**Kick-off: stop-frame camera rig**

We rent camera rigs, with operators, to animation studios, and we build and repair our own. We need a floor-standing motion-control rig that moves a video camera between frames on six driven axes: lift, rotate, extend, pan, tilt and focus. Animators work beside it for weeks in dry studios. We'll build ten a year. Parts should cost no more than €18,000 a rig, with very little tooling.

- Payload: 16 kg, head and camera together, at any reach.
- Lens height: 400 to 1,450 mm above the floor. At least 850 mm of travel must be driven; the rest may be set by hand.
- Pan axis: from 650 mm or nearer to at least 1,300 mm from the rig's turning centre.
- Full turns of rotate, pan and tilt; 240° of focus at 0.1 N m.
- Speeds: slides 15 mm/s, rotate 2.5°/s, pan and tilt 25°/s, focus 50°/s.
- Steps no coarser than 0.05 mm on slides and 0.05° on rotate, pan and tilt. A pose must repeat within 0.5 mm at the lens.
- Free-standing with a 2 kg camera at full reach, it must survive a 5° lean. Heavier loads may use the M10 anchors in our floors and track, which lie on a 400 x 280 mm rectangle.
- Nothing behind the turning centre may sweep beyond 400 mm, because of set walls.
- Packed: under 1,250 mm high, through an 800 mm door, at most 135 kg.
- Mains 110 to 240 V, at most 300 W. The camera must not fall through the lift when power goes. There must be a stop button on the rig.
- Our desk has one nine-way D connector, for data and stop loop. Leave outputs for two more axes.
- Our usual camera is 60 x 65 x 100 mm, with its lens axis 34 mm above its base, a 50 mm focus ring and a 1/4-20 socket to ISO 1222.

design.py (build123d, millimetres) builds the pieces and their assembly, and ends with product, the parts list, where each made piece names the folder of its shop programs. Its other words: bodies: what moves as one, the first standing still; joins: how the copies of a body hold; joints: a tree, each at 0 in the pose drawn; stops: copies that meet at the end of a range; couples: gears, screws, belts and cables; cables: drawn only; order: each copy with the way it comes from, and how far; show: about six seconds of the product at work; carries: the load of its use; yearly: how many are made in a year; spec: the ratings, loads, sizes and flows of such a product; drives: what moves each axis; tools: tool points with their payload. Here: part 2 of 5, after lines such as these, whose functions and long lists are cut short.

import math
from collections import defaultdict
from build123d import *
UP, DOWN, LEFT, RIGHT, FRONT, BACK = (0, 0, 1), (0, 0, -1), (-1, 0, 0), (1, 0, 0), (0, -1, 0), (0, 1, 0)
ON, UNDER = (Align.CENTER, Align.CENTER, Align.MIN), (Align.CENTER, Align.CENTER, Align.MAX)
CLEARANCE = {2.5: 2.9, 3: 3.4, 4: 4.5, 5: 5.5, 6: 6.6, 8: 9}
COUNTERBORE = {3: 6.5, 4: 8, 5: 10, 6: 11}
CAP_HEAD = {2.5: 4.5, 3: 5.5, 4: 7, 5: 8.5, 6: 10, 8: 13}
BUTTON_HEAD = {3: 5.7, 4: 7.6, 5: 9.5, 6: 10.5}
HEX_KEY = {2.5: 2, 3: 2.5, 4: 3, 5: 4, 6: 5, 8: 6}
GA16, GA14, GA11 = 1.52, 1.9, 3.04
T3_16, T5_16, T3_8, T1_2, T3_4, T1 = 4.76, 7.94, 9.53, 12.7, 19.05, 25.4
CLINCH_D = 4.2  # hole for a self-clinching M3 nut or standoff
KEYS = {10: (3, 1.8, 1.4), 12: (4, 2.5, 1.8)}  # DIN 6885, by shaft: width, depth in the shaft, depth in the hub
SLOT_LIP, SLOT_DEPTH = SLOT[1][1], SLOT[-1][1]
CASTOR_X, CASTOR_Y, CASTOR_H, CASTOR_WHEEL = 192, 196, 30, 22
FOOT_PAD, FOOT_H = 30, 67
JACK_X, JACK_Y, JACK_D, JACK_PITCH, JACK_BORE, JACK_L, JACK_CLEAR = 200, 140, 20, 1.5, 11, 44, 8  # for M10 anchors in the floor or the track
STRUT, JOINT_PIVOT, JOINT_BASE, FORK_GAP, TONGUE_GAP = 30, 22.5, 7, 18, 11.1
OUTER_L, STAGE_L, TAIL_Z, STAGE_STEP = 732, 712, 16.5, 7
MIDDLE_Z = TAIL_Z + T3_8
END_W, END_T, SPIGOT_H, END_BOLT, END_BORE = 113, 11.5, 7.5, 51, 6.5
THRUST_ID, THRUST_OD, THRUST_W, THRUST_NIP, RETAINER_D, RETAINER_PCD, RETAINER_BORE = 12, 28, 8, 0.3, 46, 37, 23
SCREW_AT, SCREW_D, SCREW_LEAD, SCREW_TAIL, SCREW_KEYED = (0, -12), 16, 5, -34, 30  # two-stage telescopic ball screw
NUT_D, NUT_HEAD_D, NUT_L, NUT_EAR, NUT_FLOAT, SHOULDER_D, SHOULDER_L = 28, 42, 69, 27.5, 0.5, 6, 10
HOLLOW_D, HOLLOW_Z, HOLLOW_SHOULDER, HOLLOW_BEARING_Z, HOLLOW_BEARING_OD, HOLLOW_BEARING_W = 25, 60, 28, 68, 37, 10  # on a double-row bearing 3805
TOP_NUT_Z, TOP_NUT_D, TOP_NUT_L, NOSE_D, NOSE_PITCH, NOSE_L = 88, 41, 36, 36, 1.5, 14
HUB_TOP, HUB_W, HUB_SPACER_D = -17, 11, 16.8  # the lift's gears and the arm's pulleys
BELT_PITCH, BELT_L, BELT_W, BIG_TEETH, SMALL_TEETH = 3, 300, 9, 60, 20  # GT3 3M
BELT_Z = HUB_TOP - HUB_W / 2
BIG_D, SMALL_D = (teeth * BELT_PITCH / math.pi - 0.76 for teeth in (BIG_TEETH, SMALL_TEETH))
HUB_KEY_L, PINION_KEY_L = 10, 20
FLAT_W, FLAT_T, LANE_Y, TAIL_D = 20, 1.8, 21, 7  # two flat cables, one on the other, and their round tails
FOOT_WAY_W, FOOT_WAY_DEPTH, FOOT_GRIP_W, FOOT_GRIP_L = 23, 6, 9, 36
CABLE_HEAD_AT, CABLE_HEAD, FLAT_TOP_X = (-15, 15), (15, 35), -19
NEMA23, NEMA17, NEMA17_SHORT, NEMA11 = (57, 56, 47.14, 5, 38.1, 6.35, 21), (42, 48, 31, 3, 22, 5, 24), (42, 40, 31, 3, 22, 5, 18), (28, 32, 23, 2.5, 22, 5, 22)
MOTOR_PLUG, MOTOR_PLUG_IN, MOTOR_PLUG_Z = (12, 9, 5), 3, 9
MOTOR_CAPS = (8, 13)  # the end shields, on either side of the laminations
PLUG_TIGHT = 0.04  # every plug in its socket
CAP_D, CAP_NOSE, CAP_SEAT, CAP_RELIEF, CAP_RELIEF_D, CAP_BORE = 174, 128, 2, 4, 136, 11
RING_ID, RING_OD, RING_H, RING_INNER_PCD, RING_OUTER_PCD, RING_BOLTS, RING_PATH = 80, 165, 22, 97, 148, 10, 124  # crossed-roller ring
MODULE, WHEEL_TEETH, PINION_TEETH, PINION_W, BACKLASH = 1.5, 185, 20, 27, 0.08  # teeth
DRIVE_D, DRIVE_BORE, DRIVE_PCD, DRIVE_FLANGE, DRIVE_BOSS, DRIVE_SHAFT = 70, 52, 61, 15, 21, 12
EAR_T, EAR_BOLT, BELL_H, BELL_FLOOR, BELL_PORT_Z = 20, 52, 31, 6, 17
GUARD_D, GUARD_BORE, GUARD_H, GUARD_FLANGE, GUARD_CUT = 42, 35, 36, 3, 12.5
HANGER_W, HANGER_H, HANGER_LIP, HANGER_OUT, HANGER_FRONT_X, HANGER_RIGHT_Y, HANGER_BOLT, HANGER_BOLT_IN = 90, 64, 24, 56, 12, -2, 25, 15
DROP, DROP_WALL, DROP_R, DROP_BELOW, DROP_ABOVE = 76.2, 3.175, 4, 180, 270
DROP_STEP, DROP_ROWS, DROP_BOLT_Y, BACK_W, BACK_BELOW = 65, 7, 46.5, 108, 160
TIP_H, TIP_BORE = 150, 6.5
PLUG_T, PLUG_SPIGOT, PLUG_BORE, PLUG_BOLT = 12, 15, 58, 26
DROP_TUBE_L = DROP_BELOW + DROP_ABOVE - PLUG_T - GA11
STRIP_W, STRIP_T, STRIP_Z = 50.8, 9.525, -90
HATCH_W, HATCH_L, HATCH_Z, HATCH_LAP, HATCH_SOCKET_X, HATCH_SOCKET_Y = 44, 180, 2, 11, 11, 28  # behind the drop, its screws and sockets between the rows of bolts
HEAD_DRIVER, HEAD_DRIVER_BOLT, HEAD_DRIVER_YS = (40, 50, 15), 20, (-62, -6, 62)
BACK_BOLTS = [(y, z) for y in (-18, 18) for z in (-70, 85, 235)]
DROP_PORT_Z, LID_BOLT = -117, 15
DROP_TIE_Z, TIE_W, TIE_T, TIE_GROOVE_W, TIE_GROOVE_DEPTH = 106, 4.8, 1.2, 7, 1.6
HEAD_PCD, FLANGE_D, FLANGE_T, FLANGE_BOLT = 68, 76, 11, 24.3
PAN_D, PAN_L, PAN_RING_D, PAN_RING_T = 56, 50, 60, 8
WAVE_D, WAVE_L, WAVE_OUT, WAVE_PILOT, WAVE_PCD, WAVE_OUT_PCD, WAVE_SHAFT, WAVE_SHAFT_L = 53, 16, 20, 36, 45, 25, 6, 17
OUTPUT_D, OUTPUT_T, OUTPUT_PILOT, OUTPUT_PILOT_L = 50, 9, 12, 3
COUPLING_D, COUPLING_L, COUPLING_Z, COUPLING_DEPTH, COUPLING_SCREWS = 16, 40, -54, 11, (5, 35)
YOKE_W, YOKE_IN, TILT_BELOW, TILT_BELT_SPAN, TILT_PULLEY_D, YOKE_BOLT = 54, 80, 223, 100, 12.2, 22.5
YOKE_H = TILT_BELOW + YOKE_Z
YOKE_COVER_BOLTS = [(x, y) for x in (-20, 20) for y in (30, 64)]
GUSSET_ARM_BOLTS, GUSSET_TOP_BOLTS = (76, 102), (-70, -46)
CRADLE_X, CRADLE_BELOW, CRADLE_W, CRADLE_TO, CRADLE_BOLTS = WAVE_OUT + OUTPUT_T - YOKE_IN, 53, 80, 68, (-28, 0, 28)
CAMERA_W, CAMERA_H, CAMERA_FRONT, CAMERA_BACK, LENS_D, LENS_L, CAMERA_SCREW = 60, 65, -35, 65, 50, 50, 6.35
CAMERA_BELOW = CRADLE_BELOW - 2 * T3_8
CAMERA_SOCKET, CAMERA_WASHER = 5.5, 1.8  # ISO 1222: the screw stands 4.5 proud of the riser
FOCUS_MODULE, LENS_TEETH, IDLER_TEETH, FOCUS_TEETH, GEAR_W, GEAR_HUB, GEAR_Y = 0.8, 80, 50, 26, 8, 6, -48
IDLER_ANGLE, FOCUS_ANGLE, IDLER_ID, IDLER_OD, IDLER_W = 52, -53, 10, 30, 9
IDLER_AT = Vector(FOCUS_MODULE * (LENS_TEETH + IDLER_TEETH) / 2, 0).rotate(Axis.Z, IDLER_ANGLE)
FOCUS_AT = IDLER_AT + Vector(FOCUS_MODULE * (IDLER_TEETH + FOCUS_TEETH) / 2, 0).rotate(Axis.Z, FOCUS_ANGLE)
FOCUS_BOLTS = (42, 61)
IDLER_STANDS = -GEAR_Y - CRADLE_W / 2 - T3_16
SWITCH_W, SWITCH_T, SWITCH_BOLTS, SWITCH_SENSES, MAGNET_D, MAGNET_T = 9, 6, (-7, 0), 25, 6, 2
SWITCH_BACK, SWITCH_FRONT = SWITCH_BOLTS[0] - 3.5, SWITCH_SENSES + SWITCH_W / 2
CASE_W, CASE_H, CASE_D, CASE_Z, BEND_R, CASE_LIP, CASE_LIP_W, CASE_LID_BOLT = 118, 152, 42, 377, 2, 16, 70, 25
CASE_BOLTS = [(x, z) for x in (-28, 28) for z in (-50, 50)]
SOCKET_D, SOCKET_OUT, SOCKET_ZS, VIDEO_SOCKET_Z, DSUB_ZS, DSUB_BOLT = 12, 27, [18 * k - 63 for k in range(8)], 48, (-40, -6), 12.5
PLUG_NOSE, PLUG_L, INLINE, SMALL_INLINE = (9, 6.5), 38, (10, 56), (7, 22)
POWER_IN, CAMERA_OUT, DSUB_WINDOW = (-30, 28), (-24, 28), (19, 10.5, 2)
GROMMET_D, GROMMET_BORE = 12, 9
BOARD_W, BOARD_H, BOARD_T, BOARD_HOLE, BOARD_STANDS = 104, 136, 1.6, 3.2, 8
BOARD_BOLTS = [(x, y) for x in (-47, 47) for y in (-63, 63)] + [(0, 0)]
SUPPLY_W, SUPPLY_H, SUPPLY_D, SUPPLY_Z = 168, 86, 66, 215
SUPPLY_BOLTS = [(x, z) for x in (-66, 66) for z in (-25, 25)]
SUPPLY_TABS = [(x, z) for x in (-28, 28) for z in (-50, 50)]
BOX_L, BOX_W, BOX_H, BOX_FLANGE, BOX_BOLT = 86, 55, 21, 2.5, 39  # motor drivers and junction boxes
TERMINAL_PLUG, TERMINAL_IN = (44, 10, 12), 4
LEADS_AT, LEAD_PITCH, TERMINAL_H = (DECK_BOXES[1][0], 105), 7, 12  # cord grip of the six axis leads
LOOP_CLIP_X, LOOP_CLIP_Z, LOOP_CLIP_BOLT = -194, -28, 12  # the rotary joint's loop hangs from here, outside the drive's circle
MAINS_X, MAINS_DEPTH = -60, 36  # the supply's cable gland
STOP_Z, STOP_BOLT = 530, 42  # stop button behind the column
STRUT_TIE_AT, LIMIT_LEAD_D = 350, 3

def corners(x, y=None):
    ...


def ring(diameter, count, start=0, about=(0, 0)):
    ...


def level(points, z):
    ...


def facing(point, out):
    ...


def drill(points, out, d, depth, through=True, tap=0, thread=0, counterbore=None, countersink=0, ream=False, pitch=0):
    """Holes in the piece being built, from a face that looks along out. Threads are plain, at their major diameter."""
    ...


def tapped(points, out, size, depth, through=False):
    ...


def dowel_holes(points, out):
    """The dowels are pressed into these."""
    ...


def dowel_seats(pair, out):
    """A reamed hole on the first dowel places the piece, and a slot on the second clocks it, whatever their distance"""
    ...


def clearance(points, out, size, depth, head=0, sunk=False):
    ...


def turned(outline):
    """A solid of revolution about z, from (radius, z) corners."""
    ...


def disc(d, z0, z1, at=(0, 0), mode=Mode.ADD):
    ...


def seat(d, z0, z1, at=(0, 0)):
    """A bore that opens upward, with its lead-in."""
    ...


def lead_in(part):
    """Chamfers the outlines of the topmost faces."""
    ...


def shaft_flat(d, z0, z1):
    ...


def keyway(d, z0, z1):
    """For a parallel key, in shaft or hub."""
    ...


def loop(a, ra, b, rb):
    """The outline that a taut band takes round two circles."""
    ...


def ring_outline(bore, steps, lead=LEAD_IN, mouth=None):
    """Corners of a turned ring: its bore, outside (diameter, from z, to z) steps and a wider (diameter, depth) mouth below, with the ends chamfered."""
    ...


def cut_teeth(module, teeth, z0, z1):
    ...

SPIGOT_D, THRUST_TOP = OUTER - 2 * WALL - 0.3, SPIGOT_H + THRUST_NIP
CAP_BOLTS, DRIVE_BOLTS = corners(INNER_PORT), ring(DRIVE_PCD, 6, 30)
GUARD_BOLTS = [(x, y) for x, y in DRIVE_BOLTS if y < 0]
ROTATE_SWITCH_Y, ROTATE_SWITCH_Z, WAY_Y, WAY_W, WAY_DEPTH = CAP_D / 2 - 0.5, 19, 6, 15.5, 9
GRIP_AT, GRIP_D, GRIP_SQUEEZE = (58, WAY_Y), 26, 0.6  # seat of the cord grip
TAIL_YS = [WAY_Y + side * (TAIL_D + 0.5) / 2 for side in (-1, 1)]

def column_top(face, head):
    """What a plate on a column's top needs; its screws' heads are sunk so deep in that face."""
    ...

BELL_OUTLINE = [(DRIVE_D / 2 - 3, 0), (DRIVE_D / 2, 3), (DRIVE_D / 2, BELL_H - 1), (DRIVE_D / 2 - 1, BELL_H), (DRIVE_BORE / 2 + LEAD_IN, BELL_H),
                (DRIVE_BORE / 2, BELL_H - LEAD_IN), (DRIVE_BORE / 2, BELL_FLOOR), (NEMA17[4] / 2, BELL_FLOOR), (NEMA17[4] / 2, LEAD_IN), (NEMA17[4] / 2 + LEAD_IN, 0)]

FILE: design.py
def make_drive_mount():
    """Shims between its ears and the bracket are taken out until the mesh has no play."""
    with BuildPart() as p:
        with BuildSketch() as outline:
            Circle(DRIVE_D / 2)
            Rectangle(CAP_NOSE, EAR_T)
            fillet([v for v in outline.vertices() if abs(v.X) < DRIVE_D / 2 and abs(v.Y) > 1], 7)
        extrude(amount=T1)
        seat(DRIVE_BORE, 0, T1)
        clearance(level(DRIVE_BOLTS, T1), UP, 4, T1)
        clearance([(x, -EAR_T / 2, T1 / 2) for x in (-EAR_BOLT, EAR_BOLT)], FRONT, 6, EAR_T)
    return p.part


def guard_outline(d):
    with BuildSketch() as outline:
        Circle(d / 2)
        with Locations((0, GUARD_CUT)):
            Rectangle(d, d, align=(Align.CENTER, Align.MIN), mode=Mode.SUBTRACT)
    return outline.sketch


def make_pinion_guard():
    """Its edges stand 2 from the wheel, so that no finger or lead is drawn into the mesh."""
    with BuildPart() as p:
        extrude(guard_outline(DRIVE_D), GUARD_FLANGE)
        extrude(guard_outline(GUARD_D), GUARD_H)
        disc(GUARD_BORE, 0, GUARD_H, mode=Mode.SUBTRACT)
        clearance(level(GUARD_BOLTS, GUARD_FLANGE), UP, 4, GUARD_FLANGE)
    return p.part


def make_motor_bell():
    with BuildPart() as p:
        turned(BELL_OUTLINE)
        clearance(level(ring(NEMA17[2] * math.sqrt(2), 4), BELL_FLOOR), UP, 3, BELL_FLOOR)  # NEMA 17
        tapped(level(DRIVE_BOLTS, BELL_H), UP, 4, 11)
        drill([(DRIVE_D / 2, 0, BELL_PORT_Z)], RIGHT, 5, (DRIVE_D - DRIVE_BORE) / 2 + 1)  # for the set screw's key
    return p.part


def folded(x0, x1, width, rise, t, ends):
    """A strip on z = 0 between the outer faces x0 and x1, folded up at the given ends (-1, 1)."""
    with BuildSketch(Plane.XZ) as section:
        for grow, mode in ((t, Mode.ADD), (0, Mode.SUBTRACT)):
            a, b = (x0 + t - grow if -1 in ends else x0 - 20), (x1 - t + grow if 1 in ends else x1 + 20)
            with Locations(((a + b) / 2, t - grow)):
                RectangleRounded(b - a, 2 * rise + 20, BEND_R + grow, align=(Align.CENTER, Align.MIN), mode=mode)
        with Locations(((x0 + x1) / 2, 0)):
            Rectangle(x1 - x0, rise, align=(Align.CENTER, Align.MIN), mode=Mode.INTERSECT)
    with BuildPart() as strip:
        extrude(section.sketch, width / 2, both=True)
    return strip.part


HANGER_BOX_AT = HANGER_H - BOX_W / 2 - 1


def make_driver_hanger():
    """x runs down from the bracket's underside."""
    with BuildPart() as p:
        add(folded(0, HANGER_H, HANGER_W, HANGER_LIP, GA14, [-1]))
        clearance([(0, y, HANGER_BOLT_IN) for y in (-HANGER_BOLT, HANGER_BOLT)], LEFT, 4, GA14)
        drill([(HANGER_BOX_AT, y, GA14) for y in (-BOX_BOLT, BOX_BOLT)], UP, CLINCH_D, GA14, ream=True)
    return p.part


# ---------------------------------------------------------------- drop

def make_tip_plate():
    """Three rows of M8, so that two of them hold the drop at each of its seven heights."""
    with BuildPart() as p:
        with BuildSketch():
            RectangleRounded(TIP_H, BACK_W, 6)
        extrude(amount=T1_2)
        column_top(T1_2, TIP_BORE)
        tapped([(x, y, T1_2) for x in (-DROP_STEP, 0, DROP_STEP) for y in (-DROP_BOLT_Y, DROP_BOLT_Y)], UP, 8, T1_2, through=True)
    return p.part


def tie_groove():
    """The cable tie lies in it, clear of the tip plate at every height"""
    with BuildSketch() as groove:
        with Locations((0, DROP_TIE_Z)):
            SlotCenterToCenter(BACK_W + 2, TIE_GROOVE_W)
    return groove.sketch


def make_drop_plate():
    """y is the height above the arm's centre; z points away from the arm."""
    rows = [(x, DROP_STEP * (k - 2)) for x in (-DROP_BOLT_Y, DROP_BOLT_Y) for k in range(DROP_ROWS)]
    with BuildPart() as p:
        with BuildSketch():
            with Locations((0, (DROP_ABOVE - BACK_BELOW) / 2)):
                RectangleRounded(BACK_W, DROP_ABOVE + BACK_BELOW, 3)
        extrude(amount=T1_2)
        extrude(tie_groove(), TIE_GROOVE_DEPTH, mode=Mode.SUBTRACT)
        clearance(level(rows, T1_2), UP, 8, T1_2)
        clearance(level(BACK_BOLTS, 0), DOWN, 5, T1_2, sunk=True)
    return p.part


DROP_TUBE_Z = PLUG_T - DROP_BELOW
STRIP_X, STRIP_L = DROP_WALL - DROP / 2, DROP_ABOVE - GA11 - STRIP_Z
LID_BOLTS = [(STRIP_X + STRIP_T / 2, y) for y in (-LID_BOLT, LID_BOLT)]
DROP_PORTS = [(14, DROP / 2, z) for z in (212, 246)]  # two of the head's leads leave by each
HATCH_BOLTS = [(side * (HATCH_W + HATCH_LAP) / 2, y * (HATCH_L + HATCH_LAP) / 6) for side in (-1, 1) for y in (-3, -1, 1, 3)]
HEAD_DRIVER_BOLTS = [(0, y + side * HEAD_DRIVER_BOLT) for y in HEAD_DRIVER_YS for side in (-1, 1)]
HATCH_SOCKETS = [(x, HATCH_SOCKET_Y) for x in (-HATCH_SOCKET_X, HATCH_SOCKET_X)]
HATCH = Plane(origin=(0, DROP / 2, HATCH_Z - DROP_TUBE_Z), x_dir=LEFT, z_dir=BACK)
HATCH_WINDOW = HATCH * RectangleRounded(HATCH_W, HATCH_L, 7)


def make_drop_tube():
    with BuildPart() as p:
        with BuildSketch():
            RectangleRounded(DROP, DROP, DROP_R)
            RectangleRounded(DROP - 2 * DROP_WALL, DROP - 2 * DROP_WALL, DROP_R - DROP_WALL, mode=Mode.SUBTRACT)
        extrude(amount=DROP_TUBE_L)
        extrude(HATCH_WINDOW, -DROP_WALL, mode=Mode.SUBTRACT)
        tapped([HATCH.from_local_coords(bolt) for bolt in HATCH_BOLTS], BACK, 3, DROP_WALL, through=True)
        clearance([(-DROP / 2, y, z - DROP_TUBE_Z) for y, z in BACK_BOLTS], LEFT, 5, DROP_WALL)
        for side in (-1, 1):
            clearance([(x, side * DROP / 2, PLUG_SPIGOT / 2) for x in (-PLUG_BOLT, PLUG_BOLT)], (0, side, 0), 3, DROP_WALL, sunk=True)
        drill([(0, -DROP / 2, DROP_PORT_Z - DROP_TUBE_Z)], FRONT, GROMMET_D, DROP_WALL)
        drill([(x, y, z - DROP_TUBE_Z) for x, y, z in DROP_PORTS], BACK, GROMMET_D, DROP_WALL)
    return p.part


def make_drop_hatch():
    """It carries the head's three drivers and the feed's sockets, and comes off with the drop in place"""
    with BuildPart() as p:
        with BuildSketch():
            RectangleRounded(HATCH_W + 2 * HATCH_LAP, HATCH_L + 2 * HATCH_LAP, 4)
        extrude(amount=GA16)
        clearance(level(HATCH_BOLTS + HEAD_DRIVER_BOLTS, GA16), UP, 3, GA16)
        drill(level(HATCH_SOCKETS, GA16), UP, SOCKET_D + 0.2, GA16)
    return p.part


def make_nut_strip():
    """Takes the screws of the drop plate and the lid"""
    with BuildPart() as p:
        Box(STRIP_T, STRIP_W, STRIP_L, align=(Align.MIN, Align.CENTER, Align.MIN))
        tapped([(0, y, z - STRIP_Z) for y, z in BACK_BOLTS], LEFT, 5, STRIP_T, through=True)
        tapped([(x - STRIP_X, y, STRIP_L) for x, y in LID_BOLTS], UP, 4, 9)
    return p.part


def make_drop_lid():
    with BuildPart() as p:
        with BuildSketch():
            RectangleRounded(DROP, DROP, DROP_R)
        extrude(amount=GA11)
        clearance(level(LID_BOLTS, GA11), UP, 4, GA11)
        tapped([(0, 0, GA11)], UP, 4, GA11, through=True)  # a stud to lift it by
    return p.part


HEAD_BOLTS, HEAD_DOWELS = ring(HEAD_PCD, 8, 22.5), ring(HEAD_PCD, 2)
PLUG_W = DROP - 2 * DROP_WALL - 0.3


def make_drop_foot():
    with BuildPart() as p:
        with BuildSketch():
            RectangleRounded(DROP, DROP, DROP_R)
        extrude(amount=PLUG_T)
        with BuildSketch(Plane.XY.offset(PLUG_T)):
            RectangleRounded(PLUG_W, PLUG_W, 3)
        extrude(amount=PLUG_SPIGOT)
        lead_in(p)
        disc(PLUG_BORE, 0, PLUG_T + PLUG_SPIGOT, mode=Mode.SUBTRACT)
        tapped(level(HEAD_BOLTS, 0), DOWN, 4, 10)  # the head's eight bolts
        dowel_seats(level(HEAD_DOWELS, 0), DOWN)
        for side in (-1, 1):
            tapped([(x, side * PLUG_W / 2, PLUG_T + PLUG_SPIGOT / 2) for x in (-PLUG_BOLT, PLUG_BOLT)], (0, side, 0), 3, 8)
    return p.part


# ---------------------------------------------------------------- head

FLANGE_OUTLINE = ring_outline(NEMA17[4], [(WAVE_PILOT - 0.04, -FLANGE_T - 2, -FLANGE_T), (FLANGE_D, -FLANGE_T, 0)])
PAN_OUTLINE = ring_outline(WAVE_PILOT, [(PAN_RING_D, 0, PAN_RING_T), (PAN_D, PAN_RING_T, PAN_L)])
OUTPUT_OUTLINE = ring_outline(0, [(OUTPUT_PILOT - 0.03, -OUTPUT_PILOT_L, 0), (OUTPUT_D, 0, OUTPUT_T), (OUTPUT_PILOT - 0.03, OUTPUT_T, OUTPUT_T + OUTPUT_PILOT_L)])
COUPLING_OUTLINE = ring_outline(NEMA17[5], [(COUPLING_D, 0, COUPLING_L)], mouth=(WAVE_SHAFT, COUPLING_DEPTH))
LENS_GEAR_OUTLINE = ring_outline(LENS_D, [(FOCUS_MODULE * (LENS_TEETH + 2), 0, GEAR_W), (60, GEAR_W, GEAR_W + GEAR_HUB)], 0.3)
IDLER_OUTLINE = ring_outline(IDLER_OD - 0.015, [(FOCUS_MODULE * (IDLER_TEETH + 2), 0, IDLER_W)], 0.3)  # M7 seat of a bearing 6200
FOCUS_PINION_OUTLINE = ring_outline(0, [(FOCUS_MODULE * (FOCUS_TEETH + 2), 0, GEAR_W), (15, GEAR_W, GEAR_W + GEAR_HUB)], 0.3)
IDLER_STUD_OUTLINE = ring_outline(0, [(15, 0, IDLER_STANDS), (IDLER_ID, IDLER_STANDS, IDLER_STANDS + IDLER_W - 0.2)], 0.3)
FLANGE_BOLTS = ring(2 * FLANGE_BOLT, 4)
WAVE_BOLTS, OUTPUT_BOLTS = ring(WAVE_PCD, 4, 45), ring(WAVE_OUT_PCD, 6)
PAN_SWITCH_Y, PAN_SWITCH_Z = 0.5 - PAN_D / 2, PAN_RING_T / 2
PAN_FLAT = Plane.XZ.offset(-PAN_SWITCH_Y) * Pos(0, PAN_SWITCH_Z - SWITCH_BACK + 0.5) * RectangleRounded(PAN_D - 14, 20, 4.5, align=(Align.CENTER, Align.MAX))
PAN_PORT_Z = COUPLING_Z + COUPLING_SCREWS[0] + FLANGE_T + PAN_L


def make_pan_flange():
    with BuildPart() as p:
        turned(FLANGE_OUTLINE)
        clearance(level(HEAD_BOLTS, 0), UP, 4, FLANGE_T)
        clearance(level(FLANGE_BOLTS, 0), UP, 3, FLANGE_T)
        dowel_holes(level(HEAD_DOWELS, 0), UP)
        clearance(level(corners(NEMA17[2] / 2), -FLANGE_T), DOWN, 3, FLANGE_T, head=3)  # NEMA 17
    return p.part


def make_pan_housing():
    with BuildPart() as p:
        turned(PAN_OUTLINE)
        tapped(level(FLANGE_BOLTS, PAN_L), UP, 3, 7)
        tapped(level(WAVE_BOLTS, 0), DOWN, 3, 10)
        extrude(PAN_FLAT, PAN_RING_T, FRONT, mode=Mode.SUBTRACT)  # for the datum switch
        tapped([(0, PAN_SWITCH_Y, PAN_SWITCH_Z - z) for z in SWITCH_BOLTS], FRONT, 3, 5.5)
        drill([(PAN_D / 2, 0, PAN_PORT_Z)], RIGHT, 6, (PAN_D - WAVE_PILOT) / 2 + 1)  # for the coupling's key
    return p.part


def make_pan_coupling():
    with BuildPart() as p:
        turned(COUPLING_OUTLINE)
        tapped([(COUPLING_D / 2, 0, z) for z in COUPLING_SCREWS], RIGHT, 3, COUPLING_D / 2 - 1.5, through=True)
    return p.part


def make_output_hub():
    with BuildPart() as p:
        turned(OUTPUT_OUTLINE)
        clearance(level(OUTPUT_BOLTS, OUTPUT_T), UP, 3, OUTPUT_T)
        drill([(0, OUTPUT_D / 2, OUTPUT_T / 2)], BACK, MAGNET_D + 0.1, MAGNET_T, through=False)
    return p.part


YOKE_ARM_X = -YOKE_IN - T3_4 / 2


def make_yoke_top():
    with BuildPart() as p:
        with BuildSketch():
            Circle(YOKE_W / 2)
            Rectangle(YOKE_IN + T3_4, YOKE_W, align=(Align.MAX, Align.CENTER))
        extrude(amount=T3_8)
        drill([(0, 0, T3_8)], UP, OUTPUT_PILOT, T3_8, ream=True)
        clearance(level(OUTPUT_BOLTS, T3_8), UP, 3, T3_8)
        clearance([(YOKE_ARM_X, y, T3_8) for y in (-YOKE_BOLT, YOKE_BOLT)], UP, 4, T3_8)
        for side in (-1, 1):
            tapped([(x, side * YOKE_W / 2, T3_8 / 2) for x in GUSSET_TOP_BOLTS], (0, side, 0), 3, 7)
    return p.part


def yoke_outline():
    with BuildSketch() as outline:
        Circle(YOKE_W / 2)
        Rectangle(YOKE_W, YOKE_H, align=(Align.CENTER, Align.MIN))
    return outline.sketch


TILT_MOTOR_BOLTS = [(x, TILT_BELT_SPAN + y) for x, y in corners(NEMA17_SHORT[2] / 2)]
TILT_SWITCH_Y, TILT_SWITCH_Z, TILT_MOTOR_GRIP, YOKE_POCKET = 6, T3_4 - 4, 8, 14
TILT_SLACK, TILT_TAKE_UP, YOKE_BORE, PILOT_DEPTH = 4, 1.5, 18, 3.2  # the motor slides in to take its belt over the flanges, and out to tighten it


def tilt_slot(x, y, width):
    return Pos(x, y + (TILT_TAKE_UP - TILT_SLACK) / 2) * SlotCenterToCenter(TILT_SLACK + TILT_TAKE_UP, width, rotation=90)


BELT_POCKET = Pos(0, (TILT_BELT_SPAN + TILT_TAKE_UP) / 2) * SlotCenterToCenter(TILT_BELT_SPAN + TILT_TAKE_UP, 22, rotation=90)
TILT_PILOT_SLOT, TILT_PULLEY_SLOT = (tilt_slot(0, TILT_BELT_SPAN, width) for width in (NEMA17_SHORT[4] + 0.2, YOKE_BORE))
TILT_SCREW_SLOTS, TILT_HEAD_SLOTS = ([tilt_slot(x, y, width) for x, y in TILT_MOTOR_BOLTS] for width in (CLEARANCE[3], COUNTERBORE[3]))


def make_yoke_arm():
    """Its origin lies on the tilt axis, on the outer face; the belt runs in a pocket there"""
    with BuildPart() as p:
        extrude(yoke_outline(), T3_4)
        extrude(BELT_POCKET, YOKE_POCKET, mode=Mode.SUBTRACT)
        seat(WAVE_PILOT, T3_4 - PILOT_DEPTH, T3_4)
        drill([(0, 0, YOKE_POCKET)], DOWN, YOKE_BORE, T3_4 - YOKE_POCKET)
        extrude(Pos(0, 0, T3_4) * TILT_PILOT_SLOT, -PILOT_DEPTH, mode=Mode.SUBTRACT)  # NEMA 17 pilot
        for slot in (TILT_PULLEY_SLOT, *TILT_SCREW_SLOTS):
            extrude(slot, T3_4, mode=Mode.SUBTRACT)
        for slot in TILT_HEAD_SLOTS:
            extrude(slot, T3_4 - TILT_MOTOR_GRIP, mode=Mode.SUBTRACT)
        tapped(level(WAVE_BOLTS, T3_4), UP, 3, 10)
        tapped(level(YOKE_COVER_BOLTS, 0), DOWN, 3, 6)
        tapped([(x, YOKE_H, T3_4 / 2) for x in (-YOKE_BOLT, YOKE_BOLT)], BACK, 4, 12)
        for side in (-1, 1):
            tapped([(side * YOKE_W / 2, y, T3_4 / 2) for y in GUSSET_ARM_BOLTS], (side, 0, 0), 3, 6)
        tapped([(-YOKE_W / 2, TILT_SWITCH_Y, TILT_SWITCH_Z + z) for z in SWITCH_BOLTS], LEFT, 3, 5)
    return p.part


def make_yoke_cover():
    with BuildPart() as p:
        extrude(yoke_outline(), GA16)
        clearance(level(YOKE_COVER_BOLTS, GA16), UP, 3, GA16)
    return p.part


GUSSET_BOLTS = [(YOKE_ARM_X, y) for y in GUSSET_ARM_BOLTS] + [(x, YOKE_H + T3_8 / 2) for x in GUSSET_TOP_BOLTS]


def make_gusset():
    """x from the pan axis, y above the tilt axis."""
    back, top = -YOKE_IN - T3_4, YOKE_H + T3_8
    with BuildPart() as p:
        with BuildSketch() as outline:
            Polygon((back, 69), (-YOKE_IN, 69), (-38, YOKE_H - 4), (-38, top), (back, top), align=None)
            fillet(outline.vertices(), 2)
        extrude(amount=GA11)
        clearance(level(GUSSET_BOLTS, GA11), UP, 3, GA11)
    return p.part


def make_cradle_side():
    with BuildPart() as p:
        with BuildSketch():
            Circle(OUTPUT_D / 2 + 2)
            Polygon((-OUTPUT_D / 2 - 2, 0), (-CRADLE_W / 2, T3_8 - CRADLE_BELOW), (-CRADLE_W / 2, -CRADLE_BELOW), (CRADLE_W / 2, -CRADLE_BELOW),
                    (CRADLE_W / 2, T3_8 - CRADLE_BELOW), (OUTPUT_D / 2 + 2, 0), align=None)
        extrude(amount=T3_8)
        drill([(0, 0, T3_8)], UP, OUTPUT_PILOT, T3_8, ream=True)
        clearance(level(OUTPUT_BOLTS, T3_8), UP, 3, T3_8)
        clearance([(x, T3_8 / 2 - CRADLE_BELOW, T3_8) for x in CRADLE_BOLTS], UP, 4, T3_8)
    return p.part


def make_camera_platform():
    start = CRADLE_X + T3_8
    with BuildPart() as p:
        with BuildSketch():
            with Locations((start, 0)):
                Rectangle(CRADLE_TO - start, CRADLE_W, align=(Align.MIN, Align.CENTER))
            SlotCenterToCenter(44, 6.8, rotation=90, mode=Mode.SUBTRACT)  # for a 1/4-20 UNC camera screw
        extrude(amount=T3_8)
        tapped([(start, y, T3_8 / 2) for y in CRADLE_BOLTS], LEFT, 4, 12)
        tapped([(x, -CRADLE_W / 2, T3_8 / 2) for x in FOCUS_BOLTS], FRONT, 4, 9)
    return p.part


def make_camera_riser():
    with BuildPart() as p:
        with BuildSketch():
            RectangleRounded(42, CRADLE_W - 4, 3)
        extrude(amount=T3_8)
        drill([(0, 0, T3_8)], UP, 6.8, T3_8)
    return p.part


FOCUS_MOTOR_BOLTS = [(FOCUS_AT.X + x, FOCUS_AT.Y + y) for x, y in corners(NEMA11[2] / 2)]


def make_focus_plate():
    """x and y from the lens's axis."""
    with BuildPart() as p:
        with BuildSketch() as outline:
            Polygon((35, -CRADLE_BELOW - 2), (CRADLE_TO, -CRADLE_BELOW - 2), (CRADLE_TO, 43), (40, 49), (24, 49), (24, 33), (33, 22), (33, 0), (35, -6), align=None)
            fillet(outline.vertices(), 3)
            with Locations(FOCUS_AT):
                Circle(NEMA11[4] / 2 + 0.15, mode=Mode.SUBTRACT)  # NEMA 11 pilot
        extrude(amount=T3_16)
        clearance(level(FOCUS_MOTOR_BOLTS, T3_16), UP, 2.5, T3_16)
        clearance([(x, T3_8 / 2 - CRADLE_BELOW, T3_16) for x in FOCUS_BOLTS], UP, 4, T3_16)
        tapped([(IDLER_AT.X, IDLER_AT.Y, T3_16)], UP, 4, T3_16, through=True)
    return p.part


def make_lens_gear():
    with BuildPart() as p:
        turned(LENS_GEAR_OUTLINE)
        cut_teeth(FOCUS_MODULE, LENS_TEETH, 0, GEAR_W)
        tapped([(-30, 0, GEAR_W + GEAR_HUB / 2)], LEFT, 2.5, 5.5, through=True)
    return p.part


def make_focus_idler():
    """Aluminium, so that its bearing stays tight in a warm studio."""
    with BuildPart() as p:
        turned(IDLER_OUTLINE)
        cut_teeth(FOCUS_MODULE, IDLER_TEETH, 0, IDLER_W)
    return p.part


def make_focus_pinion():
    with BuildPart() as p:
        turned(FOCUS_PINION_OUTLINE)
        cut_teeth(FOCUS_MODULE, FOCUS_TEETH, 0, GEAR_W)
        drill([(0, 0, GEAR_W + GEAR_HUB)], UP, NEMA11[5], GEAR_W + GEAR_HUB, ream=True)
        tapped([(7.5, 0, GEAR_W + GEAR_HUB / 2)], RIGHT, 2.5, 6, through=True)
    return p.part


def make_idler_stud():
    with BuildPart() as p:
        turned(IDLER_STUD_OUTLINE)
        clearance([(0, 0, IDLER_STANDS + IDLER_W - 0.2)], UP, 4, IDLER_STANDS + IDLER_W - 0.2)
    return p.part


# ---------------------------------------------------------------- electrics

LIP_Y = CASE_H / 2 - GA16 - 0.2
TRAY_H = 2 * (LIP_Y - GA16 - BEND_R)
TRAY_RISE = CASE_D - GA16 - 0.3
CASE_LID_Z = 11


def make_controller_tray():
    """Its back lies on the column; y is up."""
    with BuildPart() as p:
        add(folded(-CASE_W / 2, CASE_W / 2, TRAY_H, TRAY_RISE, GA16, [-1, 1]))
        add(folded(-LIP_Y, LIP_Y, CASE_LIP_W, CASE_LIP, GA16, [-1, 1]), rotation=(0, 0, 90))
        with BuildSketch(Plane.YZ.offset(-CASE_W / 2)):  # two nine-way D sockets
            with Locations(*[(y, SOCKET_OUT) for y in DSUB_ZS]):
                RectangleRounded(*DSUB_WINDOW)
        extrude(amount=GA16, mode=Mode.SUBTRACT)
        drill([(CASE_W / 2, y, SOCKET_OUT) for y in SOCKET_ZS], RIGHT, SOCKET_D + 0.2, GA16)
        drill([(-CASE_W / 2, VIDEO_SOCKET_Z, SOCKET_OUT)], LEFT, SOCKET_D + 0.2, GA16)
        drill([(-CASE_W / 2, y + side * DSUB_BOLT, SOCKET_OUT) for y in DSUB_ZS for side in (-1, 1)], LEFT, 3.1, GA16)
        clearance(level(CASE_BOLTS, GA16), UP, 4, GA16)
        drill(level(BOARD_BOLTS, GA16), UP, CLINCH_D, GA16, ream=True)
        for side in (-1, 1):
            drill([(x, side * LIP_Y, CASE_LID_Z) for x in (-CASE_LID_BOLT, CASE_LID_BOLT)], (0, side, 0), CLINCH_D, GA16, ream=True)
    return p.part


def make_controller_cover():
    """Its front is z = 0; x is up."""
    with BuildPart() as p:
        add(folded(-CASE_H / 2, CASE_H / 2, CASE_W, CASE_D, GA16, [-1, 1]))
        for side in (-1, 1):
            clearance([(side * CASE_H / 2, y, CASE_D - CASE_LID_Z) for y in (-CASE_LID_BOLT, CASE_LID_BOLT)], (side, 0, 0), 3, GA16)
        for side, (y, z) in ((1, POWER_IN), (-1, CAMERA_OUT)):
            drill([(side * CASE_H / 2, y, CASE_D - z)], (side, 0, 0), GROMMET_D, GA16)
    return p.part


def make_output_board():
    """Step and direction for eight axes, their fuses, the stop relays, and the outputs for brake and camera"""
    with BuildPart() as p:
        with BuildSketch():
            Rectangle(BOARD_W, BOARD_H)
            with Locations(*BOARD_BOLTS):
                Circle(BOARD_HOLE / 2, mode=Mode.SUBTRACT)
        extrude(amount=BOARD_T)
    return p.part


def make_supply_plate():
    with BuildPart() as p:
        with BuildSketch() as outline:
            Rectangle(150, 68)
            Rectangle(72, 114)
            fillet(outline.vertices(), 4)
        extrude(amount=GA14)
        clearance(level(SUPPLY_BOLTS + SUPPLY_TABS, GA14), UP, 4, GA14)
    return p.part


# ---------------------------------------------------------------- bought parts

def solid_of(outline):
    with BuildPart() as p:
        turned(outline)
    return p.part


def socketed(outline, top, key, depth):
    with BuildPart() as p:
        turned(outline)
        with BuildSketch(Plane.XY.offset(top)):
            RegularPolygon(key / 2, 6, major_radius=False)
        extrude(amount=-depth, mode=Mode.SUBTRACT)
    return p.part


def make_cap_screw(d, length):
    r = CAP_HEAD[d] / 2
    return socketed([(0, -length), (d / 2, -length), (d / 2, 0), (r, 0), (r, 0.9 * d), (r - 0.1 * d, d), (0, d)], d, HEX_KEY[d], 0.55 * d)


def make_button_screw(d, length):
    r, h = BUTTON_HEAD[d] / 2, 0.55 * d
    return socketed([(0, -length), (d / 2, -length), (d / 2, 0), (r, 0), (r, 0.15 * h), (0.85 * r, 0.5 * h), (0.48 * r, h), (0, h)], h, 0.63 * d, 0.33 * d)


def make_sunk_screw(d, length):
    return socketed([(0, -length), (d / 2, -length), (d / 2, -0.62 * d), (1.12 * d, 0), (0, 0)], 0, 0.63 * d, 0.36 * d)


def make_set_screw(d, length):
    return socketed([(0, -length), (d / 3, -length), (d / 2, d / 6 - length), (d / 2, 0), (0, 0)], 0, d / 2, d / 2)


def make_nut(d, flats, height):
    with BuildPart() as p:
        with BuildSketch():
            RegularPolygon(flats / 2, 6, major_radius=False)
            Circle(d / 2, mode=Mode.SUBTRACT)
        extrude(amount=height)
    return p.part


def make_sleeve(bore, outside, length):
    """A washer, spacer, buffer, pin or magnet."""
    return solid_of([(bore / 2, 0), (outside / 2, 0), (outside / 2, length), (bore / 2, length)])


def make_key(shaft, length):
    """It lies in its shaft's keyway, about the shaft's axis."""
    width, in_shaft, _ = KEYS[shaft]
    with BuildPart() as p:
        with Locations((shaft / 2 - in_shaft, 0, 0)):
            Box(width, width, length, align=(Align.MIN, Align.CENTER, Align.CENTER))
    return p.part


def make_clinch_nut():
    return solid_of([(1.5, -0.9), (CLINCH_D / 2, -0.9), (CLINCH_D / 2, 0), (3.15, 0), (3.15, 1.5), (1.5, 1.5)])


def make_slot_nut():
    with BuildPart() as p:
        with BuildSketch(Plane.YZ):
            Polygon((-6, -SLOT_LIP), (-6, -5.5), (-4.2, -8), (4.2, -8), (6, -5.5), (6, -SLOT_LIP), align=None)
        extrude(amount=8.5, both=True)
        disc(6, -8, 0, mode=Mode.SUBTRACT)
    return p.part


def make_levelling_foot():
    return solid_of([(0, 0), (FOOT_PAD / 2, 0), (FOOT_PAD / 2, 5), (7, 13), (6, 13), (6, 19), (4, 19), (4, FOOT_H), (0, FOOT_H)])


def make_jack_sleeve():
    """Wound down hard on the floor, it takes an anchor bolt's whole pull, so that neither rails nor castors do"""
    return socketed([(JACK_BORE / 2, 0), (16, 0), (16, 4), (JACK_D / 2, 4), (JACK_D / 2, JACK_L), (JACK_BORE / 2, JACK_L)], JACK_L, 12, 10)


CASTOR_AXLE = (0, 3, CASTOR_WHEEL / 2 - CASTOR_H)


def make_castor_fork():
    with BuildPart() as p:
        turned([(0, -6), (14, -6), (16, -4), (16, 0), (4, 0), (4, 10), (0, 10)])
        with Locations((0, 2, -6)):
            Box(5, 18, 19, align=UNDER)
        with Locations(facing(CASTOR_AXLE, RIGHT)):
            Cylinder(2.55, 10, mode=Mode.SUBTRACT)
    return p.part


def make_castor_wheels():
    half = [(2.5, 2.6), (CASTOR_WHEEL / 2 - 1, 2.6), (CASTOR_WHEEL / 2, 3.6), (CASTOR_WHEEL / 2, 12), (CASTOR_WHEEL / 2 - 2, 14), (0, 14)]
    return solid_of([(r, -z) for r, z in half[::-1]] + half)


def make_clamp_lever():
    with BuildPart() as p:
        turned([(0, -STRUT), (3, -STRUT), (3, 0), (5, 0), (5, 4), (6.5, 4), (6.5, 20), (5, 22), (0, 22)])
        with BuildSketch(Plane.XZ):
            Polygon((0, 10), (46, 28), (46, 33), (40, 33), (0, 20), align=None)
        extrude(amount=4, both=True)
    return p.part


def bearing_ring(bore, outside, width, outer):
    """The inner ring carries the rolling elements as a ridge."""
    split, play = bore / 2 + 0.3 * (outside - bore) / 2, 0.03 * outer
    ridge, edge = split + 0.35 * (outside - bore) / 2 + play, outside / 2 if outer else bore / 2
    race = [(split + play, 0), (split + play, width / 4 - play), (ridge, width / 4 - play), (ridge, 0.75 * width + play), (split + play, 0.75 * width + play), (split + play, width)]
    return solid_of([(edge, 0), *race, (edge, width)])

def make_slewing_ring(outer):
    r, play = RING_PATH / 2 + 0.03 * outer, 0.03 * outer
    edge = (RING_OD if outer else RING_ID) / 2
    with BuildPart() as p:
        turned([(edge, 0), (r, 0), (r, 6 - play), (r + 4, 6 - play), (r + 4, RING_H - 6 + play), (r, RING_H - 6 + play), (r, RING_H), (edge, RING_H)])
        if outer:
            drill(level(ring(RING_OUTER_PCD, RING_BOLTS), RING_H), UP, 5.5, RING_H, counterbore=(9.5, 5.4))
        else:
            drill(level(ring(RING_INNER_PCD, RING_BOLTS), RING_H), UP, 5, RING_H)
    return p.part


def make_ball_screw(top):
    """The solid stage. It turns the hollow stage by a sliding key in a groove of its whole length"""
    with BuildPart() as p:
        disc(SCREW_D, THRUST_TOP, top)
        disc(THRUST_ID, SCREW_TAIL, THRUST_TOP)
        keyway(THRUST_ID, BELT_Z - HUB_KEY_L / 2, BELT_Z + HUB_KEY_L / 2)
    return p.part


def make_ball_nut():
    """The lower nut; its head holds the hollow stage's bearing."""
    top = TAIL_Z + NUT_L
    with BuildPart() as p:
        with BuildSketch(Plane.XY.offset(MIDDLE_Z)):
            SlotCenterToCenter(2 * NUT_EAR, 11.5)
        extrude(amount=SHOULDER_L - 0.1)
        disc(NUT_D, TAIL_Z, MIDDLE_Z)
        disc(NUT_HEAD_D, MIDDLE_Z, top)
        disc(SCREW_D + 0.06, TAIL_Z, top, mode=Mode.SUBTRACT)
        disc(HOLLOW_BEARING_OD - 3, HOLLOW_Z - 1, top, mode=Mode.SUBTRACT)
        disc(HOLLOW_BEARING_OD, HOLLOW_BEARING_Z, HOLLOW_BEARING_Z + HOLLOW_BEARING_W, mode=Mode.SUBTRACT)
        drill(level(ring(2 * NUT_EAR, 2), MIDDLE_Z + SHOULDER_L), UP, SHOULDER_D + 2 * NUT_FLOAT, SHOULDER_L)
    return p.part


def make_hollow_screw(top):
    with BuildPart() as p:
        disc(HOLLOW_D, HOLLOW_Z, top)
        for z in (HOLLOW_BEARING_Z - 4, HOLLOW_BEARING_Z + HOLLOW_BEARING_W):  # lock ring and shoulder
            disc(HOLLOW_SHOULDER, z, z + 4)
        disc(SCREW_D + 0.06, HOLLOW_Z, top - 20, mode=Mode.SUBTRACT)
        tapped([(0, 0, top)], UP, 6, 13)
    return p.part


def make_upper_ball_nut():
    shoulder = TOP_NUT_Z + TOP_NUT_L
    return solid_of(ring_outline(HOLLOW_D + 0.06, [(TOP_NUT_D, TOP_NUT_Z, shoulder), (NOSE_D, shoulder, shoulder + NOSE_L)]))


def make_shoulder_screw():
    r, end = SHOULDER_D / 2, -SHOULDER_L - 9.5
    return socketed([(0, end), (2.5, end), (2.5, -SHOULDER_L), (r, -SHOULDER_L), (r, 0), (5, 0), (5, 4.5), (0, 4.5)], 4.5, 3, 2.4)


def pulley(d, teeth, width, bore, hub_d, hub_to, groove):
    """Flanged, with its belt's middle on z = 0 and its hub above."""
    with BuildSketch() as section:
        Circle(d / 2)
        with PolarLocations(d / 2, teeth):
            Circle(groove, mode=Mode.SUBTRACT)
    extrude(section.sketch, width / 2 + 0.2, both=True)
    disc(d + 3.8, -width / 2 - 1, -width / 2 - 0.2)
    disc(d + 3.8, width / 2 + 0.2, width / 2 + 1)
    if hub_d:
        disc(hub_d, width / 2 + 1, hub_to)
    disc(bore, -width, hub_to, mode=Mode.SUBTRACT)


PULLEY_SCREW_Z, TILT_BELT_Z, TILT_SCREW_Z = 8.5, 5.5, 6.2


def make_screw_pulley():
    with BuildPart() as p:
        pulley(BIG_D, BIG_TEETH, BELT_W, THRUST_ID, 0, HUB_W / 2, 0.95)
        keyway(THRUST_ID, -HUB_W / 2, HUB_W / 2)
    return p.part


def make_motor_pulley():
    with BuildPart() as p:
        pulley(SMALL_D, SMALL_TEETH, BELT_W, NEMA23[5], 18, 11.5, 0.95)
        drill([(9, 0, PULLEY_SCREW_Z)], RIGHT, 4, 8)
    return p.part


def make_tilt_pulley(bore):
    with BuildPart() as p:
        pulley(TILT_PULLEY_D, 20, 6, bore, 15, 8.3, 0.55)
        drill([(7.5, 0, TILT_SCREW_Z)], RIGHT, 3, 7)
    return p.part


def make_belt(a, da, b, db, width, back):
    with BuildPart() as p:
        extrude(loop(a, da / 2 + back, b, db / 2 + back) - loop(a, da / 2, b, db / 2), width / 2, both=True)
    return p.part


BRAKE_D, BRAKE_L = 56, 20


def make_stepper(size, braked=False):
    """Its flange is z = 0 and its shaft points up."""
    side, length, square, thread, pilot, shaft, _ = size
    with BuildPart() as p:
        with BuildSketch() as outline:
            Rectangle(side, side)
            chamfer(outline.vertices(), side / 14)
        extrude(amount=-length)
        with BuildSketch(Plane.XY.offset(-MOTOR_CAPS[0])) as waist:
            Rectangle(side - 0.6, side - 0.6)
            chamfer(waist.vertices(), side / 7)
            inside = waist.sketch_local
            Rectangle(2 * side, 2 * side)
            add(inside, mode=Mode.SUBTRACT)
        extrude(amount=sum(MOTOR_CAPS) - length, mode=Mode.SUBTRACT)
        disc(pilot - 0.05, 0, 1.6)
        disc(0.62 * side + 0.4, 6 - length, -6, mode=Mode.SUBTRACT)
        disc(shaft + 0.06, -length if braked else 2 - length, 1.6, mode=Mode.SUBTRACT)
        drill(level(corners(square / 2), 0), UP, thread, 1.5 * thread)
        with Locations((0, side / 2 - MOTOR_PLUG_IN, MOTOR_PLUG_Z - length)):
            Box(*(size - PLUG_TIGHT for size in MOTOR_PLUG), align=(Align.CENTER, Align.MIN, Align.CENTER), mode=Mode.SUBTRACT)
    return p.part


def make_stepper_rotor(size, braked=False):
    side, length, _, _, _, shaft, out = size
    with BuildPart() as p:
        disc(shaft, -length - 5 if braked else 3 - length, out)
        disc(0.62 * side, 6.05 - length, -6.05)
        if braked:
            disc(BRAKE_D - 14, -length - 5, -length - 2)
            keyway(shaft, -END_T - BELT_Z - HUB_KEY_L / 2, -END_T - BELT_Z + HUB_KEY_L / 2)
        else:
            shaft_flat(shaft, 3, out)
    return p.part


def make_block_plug(size):
    with BuildPart() as p:
        Box(*size)
    return p.part


def make_motor_brake():
    return solid_of([(0, -BRAKE_L), (BRAKE_D / 2 - 1, -BRAKE_L), (BRAKE_D / 2, 1 - BRAKE_L), (BRAKE_D / 2, 0), (BRAKE_D / 2 - 6, 0), (BRAKE_D / 2 - 6, -5.2), (0, -5.2)])


DRIVE_BODY, DRIVE_INPUT, DRIVE_TOP = -T1 - 3, -T1 - 19, DRIVE_BOSS + PINION_W - 0.5
DRIVE_SCREW_Z, DRIVE_KEY_Z = BELL_PORT_Z - BELL_H - T1, DRIVE_BOSS + PINION_W / 2


def make_rotate_reducer():
    """Circular spline and the output bearing's outer race."""
    r, body = DRIVE_D / 2, DRIVE_BORE / 2 - 0.02
    with BuildPart() as p:
        turned([(7.03, DRIVE_BODY), (body, DRIVE_BODY), (body, 0), (r, 0), (r, DRIVE_FLANGE - 1), (r - 1, DRIVE_FLANGE), (15.03, DRIVE_FLANGE),
                (15.03, 10), (17, 10), (17, 6), (15.03, 6), (15.03, 2), (22, 2), (22, -22), (7.03, -22)])
        drill(level(DRIVE_BOLTS, DRIVE_FLANGE), UP, 4.5, DRIVE_FLANGE, counterbore=(7.5, 4.5))
    return p.part


def make_rotate_flexspline():
    with BuildPart() as p:
        turned([(0, -2), (20.5, -2), (20.5, -20), (21.9, -20), (21.9, 1.9), (15, 1.9), (15, 6.03), (16.97, 6.03), (16.97, 9.97), (15, 9.97),
                (15, DRIVE_BOSS), (DRIVE_SHAFT / 2, DRIVE_BOSS), (DRIVE_SHAFT / 2, DRIVE_TOP), (0, DRIVE_TOP)])
        keyway(DRIVE_SHAFT, DRIVE_KEY_Z - PINION_KEY_L / 2, DRIVE_KEY_Z + PINION_KEY_L / 2)
        tapped([(0, 0, DRIVE_TOP)], UP, 4, 9)
    return p.part


def make_rotate_wave_generator():
    with BuildPart() as p:
        turned([(NEMA17[5] / 2, DRIVE_INPUT), (7, DRIVE_INPUT), (7, -21.95), (20.4, -21.95), (20.4, -12), (4, -12), (4, -2.05), (0, -2.05), (0, DRIVE_INPUT + 14), (NEMA17[5] / 2, DRIVE_INPUT + 14)])
        drill([(7, 0, DRIVE_SCREW_Z)], RIGHT, 3, 6)
    return p.part


def make_head_reducer():
    """Its mounting face is z = 0 and its output looks up."""
    r, pilot = WAVE_D / 2, WAVE_PILOT / 2 - 0.02
    with BuildPart() as p:
        turned([(3.03, -3), (pilot, -3), (pilot, 0), (r, 0), (r, WAVE_L - 1), (r - 1, WAVE_L), (17.03, WAVE_L), (17.03, 14.5), (18.5, 14.5),
                (18.5, 12), (17.03, 12), (17.03, 9.9), (16, 9.9), (16, 1), (3.03, 1)])
        clearance(level(WAVE_BOLTS, WAVE_L), UP, 3, WAVE_L)
    return p.part


def make_head_flexspline():
    with BuildPart() as p:
        turned([(0, 10), (14.8, 10), (14.8, 1.5), (15.9, 1.5), (15.9, 10), (17, 10), (17, 12.03), (18.47, 12.03), (18.47, 14.47), (17, 14.47),
                (17, WAVE_OUT), (OUTPUT_PILOT / 2, WAVE_OUT), (OUTPUT_PILOT / 2, WAVE_OUT - 3.5), (0, WAVE_OUT - 3.5)])
        drill(level(OUTPUT_BOLTS, WAVE_OUT), UP, 3, 8)
    return p.part


def make_head_wave_generator():
    with BuildPart() as p:
        turned([(0, -WAVE_SHAFT_L), (WAVE_SHAFT / 2, -WAVE_SHAFT_L), (WAVE_SHAFT / 2, 1.05), (14.7, 1.05), (14.7, 6), (4, 6), (4, 9.95), (0, 9.95)])
        shaft_flat(WAVE_SHAFT, -WAVE_SHAFT_L, -4)
    return p.part


def make_datum_switch():
    with BuildPart() as p:
        with Locations((SWITCH_BACK, 0, 0)):
            Box(SWITCH_FRONT - SWITCH_BACK, SWITCH_W, SWITCH_T, align=(Align.MIN, Align.CENTER, Align.MIN))
        clearance([(x, 0, SWITCH_T) for x in SWITCH_BOLTS], UP, 3, SWITCH_T)
    return p.part


BOX_BODY = BOX_L - 18
BOX_SOCKETS = {side: Plane(origin=(side[0] * BOX_BODY / 2, side[1] * BOX_W / 2, TERMINAL_H), x_dir=Vector(UP).cross(Vector(side)), z_dir=side).location for side in (LEFT, RIGHT, FRONT, BACK)}
HEAD_DRIVER_SOCKET = Pos(0, 0, HEAD_DRIVER[2]) * Rot(0, 0, 90)


def terminal_sockets(*sockets):
    with Locations(*sockets):
        Box(*(size - PLUG_TIGHT for size in TERMINAL_PLUG[:2]), TERMINAL_IN, align=UNDER, mode=Mode.SUBTRACT)


def make_box(finned):
    """A stepper driver, with fins, or a junction box."""
    with BuildPart() as p:
        Box(BOX_L, BOX_W, BOX_FLANGE, align=ON)
        Box(BOX_BODY, BOX_W, BOX_H, align=ON)
        if finned:
            with Locations(*[(0, y, BOX_H) for y in range(-18, 19, 6)]):
                Box(BOX_L, 2.5, 3, align=UNDER, mode=Mode.SUBTRACT)
        terminal_sockets(*list(BOX_SOCKETS.values())[:2 if finned else 4])
        clearance([(x, 0, BOX_FLANGE) for x in (-BOX_BOLT, BOX_BOLT)], UP, 3, BOX_FLANGE)
    return p.part


HEAD_DRIVER_HOLES = [(0, y, 0) for y in (-HEAD_DRIVER_BOLT, HEAD_DRIVER_BOLT)]


def make_head_driver():
    with BuildPart() as p:
        Box(*HEAD_DRIVER, align=ON)
        terminal_sockets(HEAD_DRIVER_SOCKET)
        drill(HEAD_DRIVER_HOLES, DOWN, 3, 6)
    return p.part


LEAD_PLACES = [LEAD_PITCH * (n - 2.5) for n in range(6)]


def make_lead_cord_grip():
    with BuildPart() as p:
        Box(BOX_L, 12, BOX_FLANGE, align=ON)
        Box(7 * LEAD_PITCH, 12, TERMINAL_H + 7, align=ON)
        drill([(x, 6, TERMINAL_H) for x in LEAD_PLACES], BACK, 5, 12)
        clearance([(x, 0, BOX_FLANGE) for x in (-BOX_BOLT, BOX_BOLT)], UP, 3, BOX_FLANGE)
    return p.part


LOOP_LEADS = [(7, 4.5), (6, 12)]  # diameter, and height above the clip's foot


def make_loop_clip():
    """Its screw is at the origin, and its leads run along y."""
    with BuildPart() as p:
        Box(10, 10, BOX_FLANGE, align=ON)
        with Locations((-LOOP_CLIP_BOLT, 0, 0)):
            Box(2 * LOOP_CLIP_BOLT - 10, 10, 17, align=ON)
        for d, z in LOOP_LEADS:
            drill([(-LOOP_CLIP_BOLT, 5, z)], BACK, d, 10)
        clearance([(0, 0, BOX_FLANGE)], UP, 3, BOX_FLANGE)
    return p.part


def make_stop_button():
    with BuildPart() as p:
        Box(2 * STOP_BOLT + 12, 30, BOX_FLANGE, align=ON)
        with BuildSketch():
            RectangleRounded(66, 66, 6)
        extrude(amount=36)
        turned([(0, 36), (11, 36), (11, 48), (20, 48), (20, 55), (14, 60), (0, 61)])
        clearance([(x, 0, BOX_FLANGE) for x in (-STOP_BOLT, STOP_BOLT)], UP, 3, BOX_FLANGE)
    return p.part


def make_power_supply():
    """Its back is z = 0; y is up. Vents run along its top and bottom."""
    with BuildPart() as p:
        Box(SUPPLY_W, SUPPLY_H, SUPPLY_D, align=ON)
        vents = [(8 * k - 76, side * SUPPLY_H / 2, z) for k in range(20) for side in (-1, 1) for z in (18, SUPPLY_D - 12) if side > 0 or abs(8 * k - 76 - MAINS_X) > 12]
        with Locations(*vents):
            Box(4, 10, 26, mode=Mode.SUBTRACT)
        drill(level(SUPPLY_BOLTS, 0), DOWN, 4, 7)
        drill([(MAINS_X, -SUPPLY_H / 2, MAINS_DEPTH)], FRONT, 16, 11)
    return p.part


GLAND_H = 25


def make_mains_gland():
    return solid_of([(4, -8), (8, -8), (8, 0), (9.5, 0), (9.5, 3.5), (7.6, 3.5), (7.6, 5.5), (10.6, 5.5), (10.6, 19), (7.6, GLAND_H), (4, GLAND_H)])


def make_socket():
    """Its flange bears on z = 0."""
    r, bore = SOCKET_D / 2, PLUG_NOSE[0] / 2
    return solid_of([(0, -12), (r, -12), (r, 0), (r + 1, 0), (r + 1, 1.5), (bore, 1.5), (bore, -7), (0, -7)])


def make_plug():
    r, nose = (PLUG_NOSE[0] + PLUG_TIGHT) / 2, PLUG_NOSE[1]
    return solid_of([(0, -nose), (r, -nose), (r, 1.5), (6, 1.5), (6, 22), (5.2, 22), (5.2, 28), (4, PLUG_L), (0, PLUG_L)])


def make_inline_connector(d, length):
    """Plug and free socket, mated, on their lead."""
    half = [(0.3 * d, 0), (0.42 * d, 0.14 * length), (d / 2, 0.14 * length), (d / 2, 0.48 * length), (0.42 * d, 0.48 * length)]
    return solid_of([(0, 0), *half, *[(r, length - z) for r, z in half[::-1]], (0, length)])


def make_dsub_socket():
    """Behind the panel, whose inner face is z = 0."""
    with BuildPart() as p:
        Box(31, 12.5, 3, align=UNDER)
        with BuildSketch(Plane.XY.offset(-9)):
            RectangleRounded(16.4, 8, 2)
        extrude(amount=16)
        drill([(x, 0, 0) for x in (-DSUB_BOLT, DSUB_BOLT)], UP, 3, 3)
    return p.part


def make_dsub_plug():
    with BuildPart() as p:
        with BuildSketch(Plane.XZ):
            Polygon((-16, 3.4), (16, 3.4), (16, 16), (7, 32), (7, 40), (-7, 40), (-7, 32), (-16, 16), align=None)
        extrude(amount=7.5, both=True)
        with BuildSketch():
            RectangleRounded(16.4 - PLUG_TIGHT, 8 - PLUG_TIGHT, 2 - PLUG_TIGHT / 2)
        extrude(amount=7, mode=Mode.SUBTRACT)
    return p.part


def make_grommet(wall):
    r = GROMMET_D / 2
    return solid_of([(GROMMET_BORE / 2, -wall - 1.2), (r, -wall - 1.2), (r + 0.6, -wall), (r, -wall), (r, 0), (r + 2, 0), (r + 2, 1.5), (GROMMET_BORE / 2, 1.5)])


def make_top_cord_grip():
    """A rubber plug that holds the two tails near the mouth of their groove"""
    with BuildPart() as p:
        Cylinder((GRIP_D + GRIP_SQUEEZE) / 2, WAY_DEPTH, align=ON)
        with BuildSketch(Plane.YZ):
            with Locations((0, WAY_DEPTH / 2)):
                SlotCenterToCenter(TAIL_YS[1] - TAIL_YS[0], TAIL_D)
        extrude(amount=GRIP_D, both=True, mode=Mode.SUBTRACT)
    return p.part


def make_foot_cord_grip():
    """The outer tube's wall squeezes it on the flat cables, once they are drawn taut"""
    with BuildPart() as p:
        with BuildSketch():
            SlotOverall(FOOT_GRIP_L, FOOT_GRIP_W, rotation=90)
        extrude(amount=FOOT_WAY_DEPTH + GRIP_SQUEEZE)
        with Locations((0, 0, FOOT_WAY_DEPTH / 2)):
            Box(FOOT_GRIP_W, FLAT_W, 2 * FLAT_T, mode=Mode.SUBTRACT)
    return p.part


def make_cable_head():
    """Moulded over the joints of the flat cables with their round tails"""
    with BuildPart() as p:
        with BuildSketch():
            RectangleRounded(*CABLE_HEAD, 4)
        extrude(amount=WAY_DEPTH - 0.1)
    return p.part


def cable_tie(path):
    """Drawn round these corners, with its tail at the first."""
    with BuildPart() as p:
        with BuildSketch():
            inside = Polygon(*path, align=None)
            offset(amount=TIE_T, kind=Kind.INTERSECTION)
            add(inside, mode=Mode.SUBTRACT)
            with Locations((path[0][0] + 0.5, path[0][1] - 0.5)):
                Rectangle(16, TIE_T, align=(Align.MIN, Align.CENTER))
        extrude(amount=TIE_W / 2, both=True)
    return p.part


def make_cable_tie():
    """Round the drop, its plate and the head's leads."""
    back, half, edge = TIE_GROOVE_DEPTH - DROP / 2 - T1_2, DROP / 2, BACK_W / 2
    return cable_tie([(half, -half), (half, half), (-half, edge), (back, edge), (back, -edge), (back - 8, -edge - 16), (back + 12, -edge - 16)])


def make_strut_tie():
    """Round a strut and the lift's limit lead."""
    half = STRUT / 2
    return cable_tie([(half, -half), (half, half), (1, half + LIMIT_LEAD_D), (-1, half + LIMIT_LEAD_D), (-half, half), (-half, -half)])


C_MOUNT = 25.4
LENS_RING = (11, 29)


def make_camera():
    """z runs along the lens from the camera's front; y is up."""
    with BuildPart() as p:
        with BuildSketch() as outline:
            with Locations((0, -CAMERA_BELOW)):
                Rectangle(CAMERA_W, CAMERA_H, align=(Align.CENTER, Align.MIN))
            chamfer(outline.vertices(), 6)
        extrude(amount=CAMERA_FRONT - CAMERA_BACK)
        disc(C_MOUNT, -8, 0, mode=Mode.SUBTRACT)  # C mount
        drill([(0, -CAMERA_BELOW, CAMERA_FRONT)], FRONT, CAMERA_SCREW, CAMERA_SOCKET)  # 1/4-20 UNC
        drill([(0, 0, CAMERA_FRONT - CAMERA_BACK)], DOWN, PLUG_NOSE[0], PLUG_NOSE[1] + 2)  # socket for supply, trigger and video
    return p.part


def make_lens():
    r, (a, b) = LENS_D / 2 - 0.2, LENS_RING
    return solid_of([(0, -4), (C_MOUNT / 2, -4), (C_MOUNT / 2, 0), (r - 2, 0), (r - 2, a - 0.05), (21, a - 0.05), (21, b + 0.05), (r, b + 0.05), (r, LENS_L),
                     (r - 2, LENS_L), (15, LENS_L - 3), (15, LENS_L - 1), (12, LENS_L - 1), (9, LENS_L - 7), (0, LENS_L - 5)])


def make_camera_screw():
    return socketed([(0, -25.4), (CAMERA_SCREW / 2, -25.4), (CAMERA_SCREW / 2, 0), (6, 0), (6, 2), (4, 3.5), (0, 3.5)], 3.5, 4, 2.4)
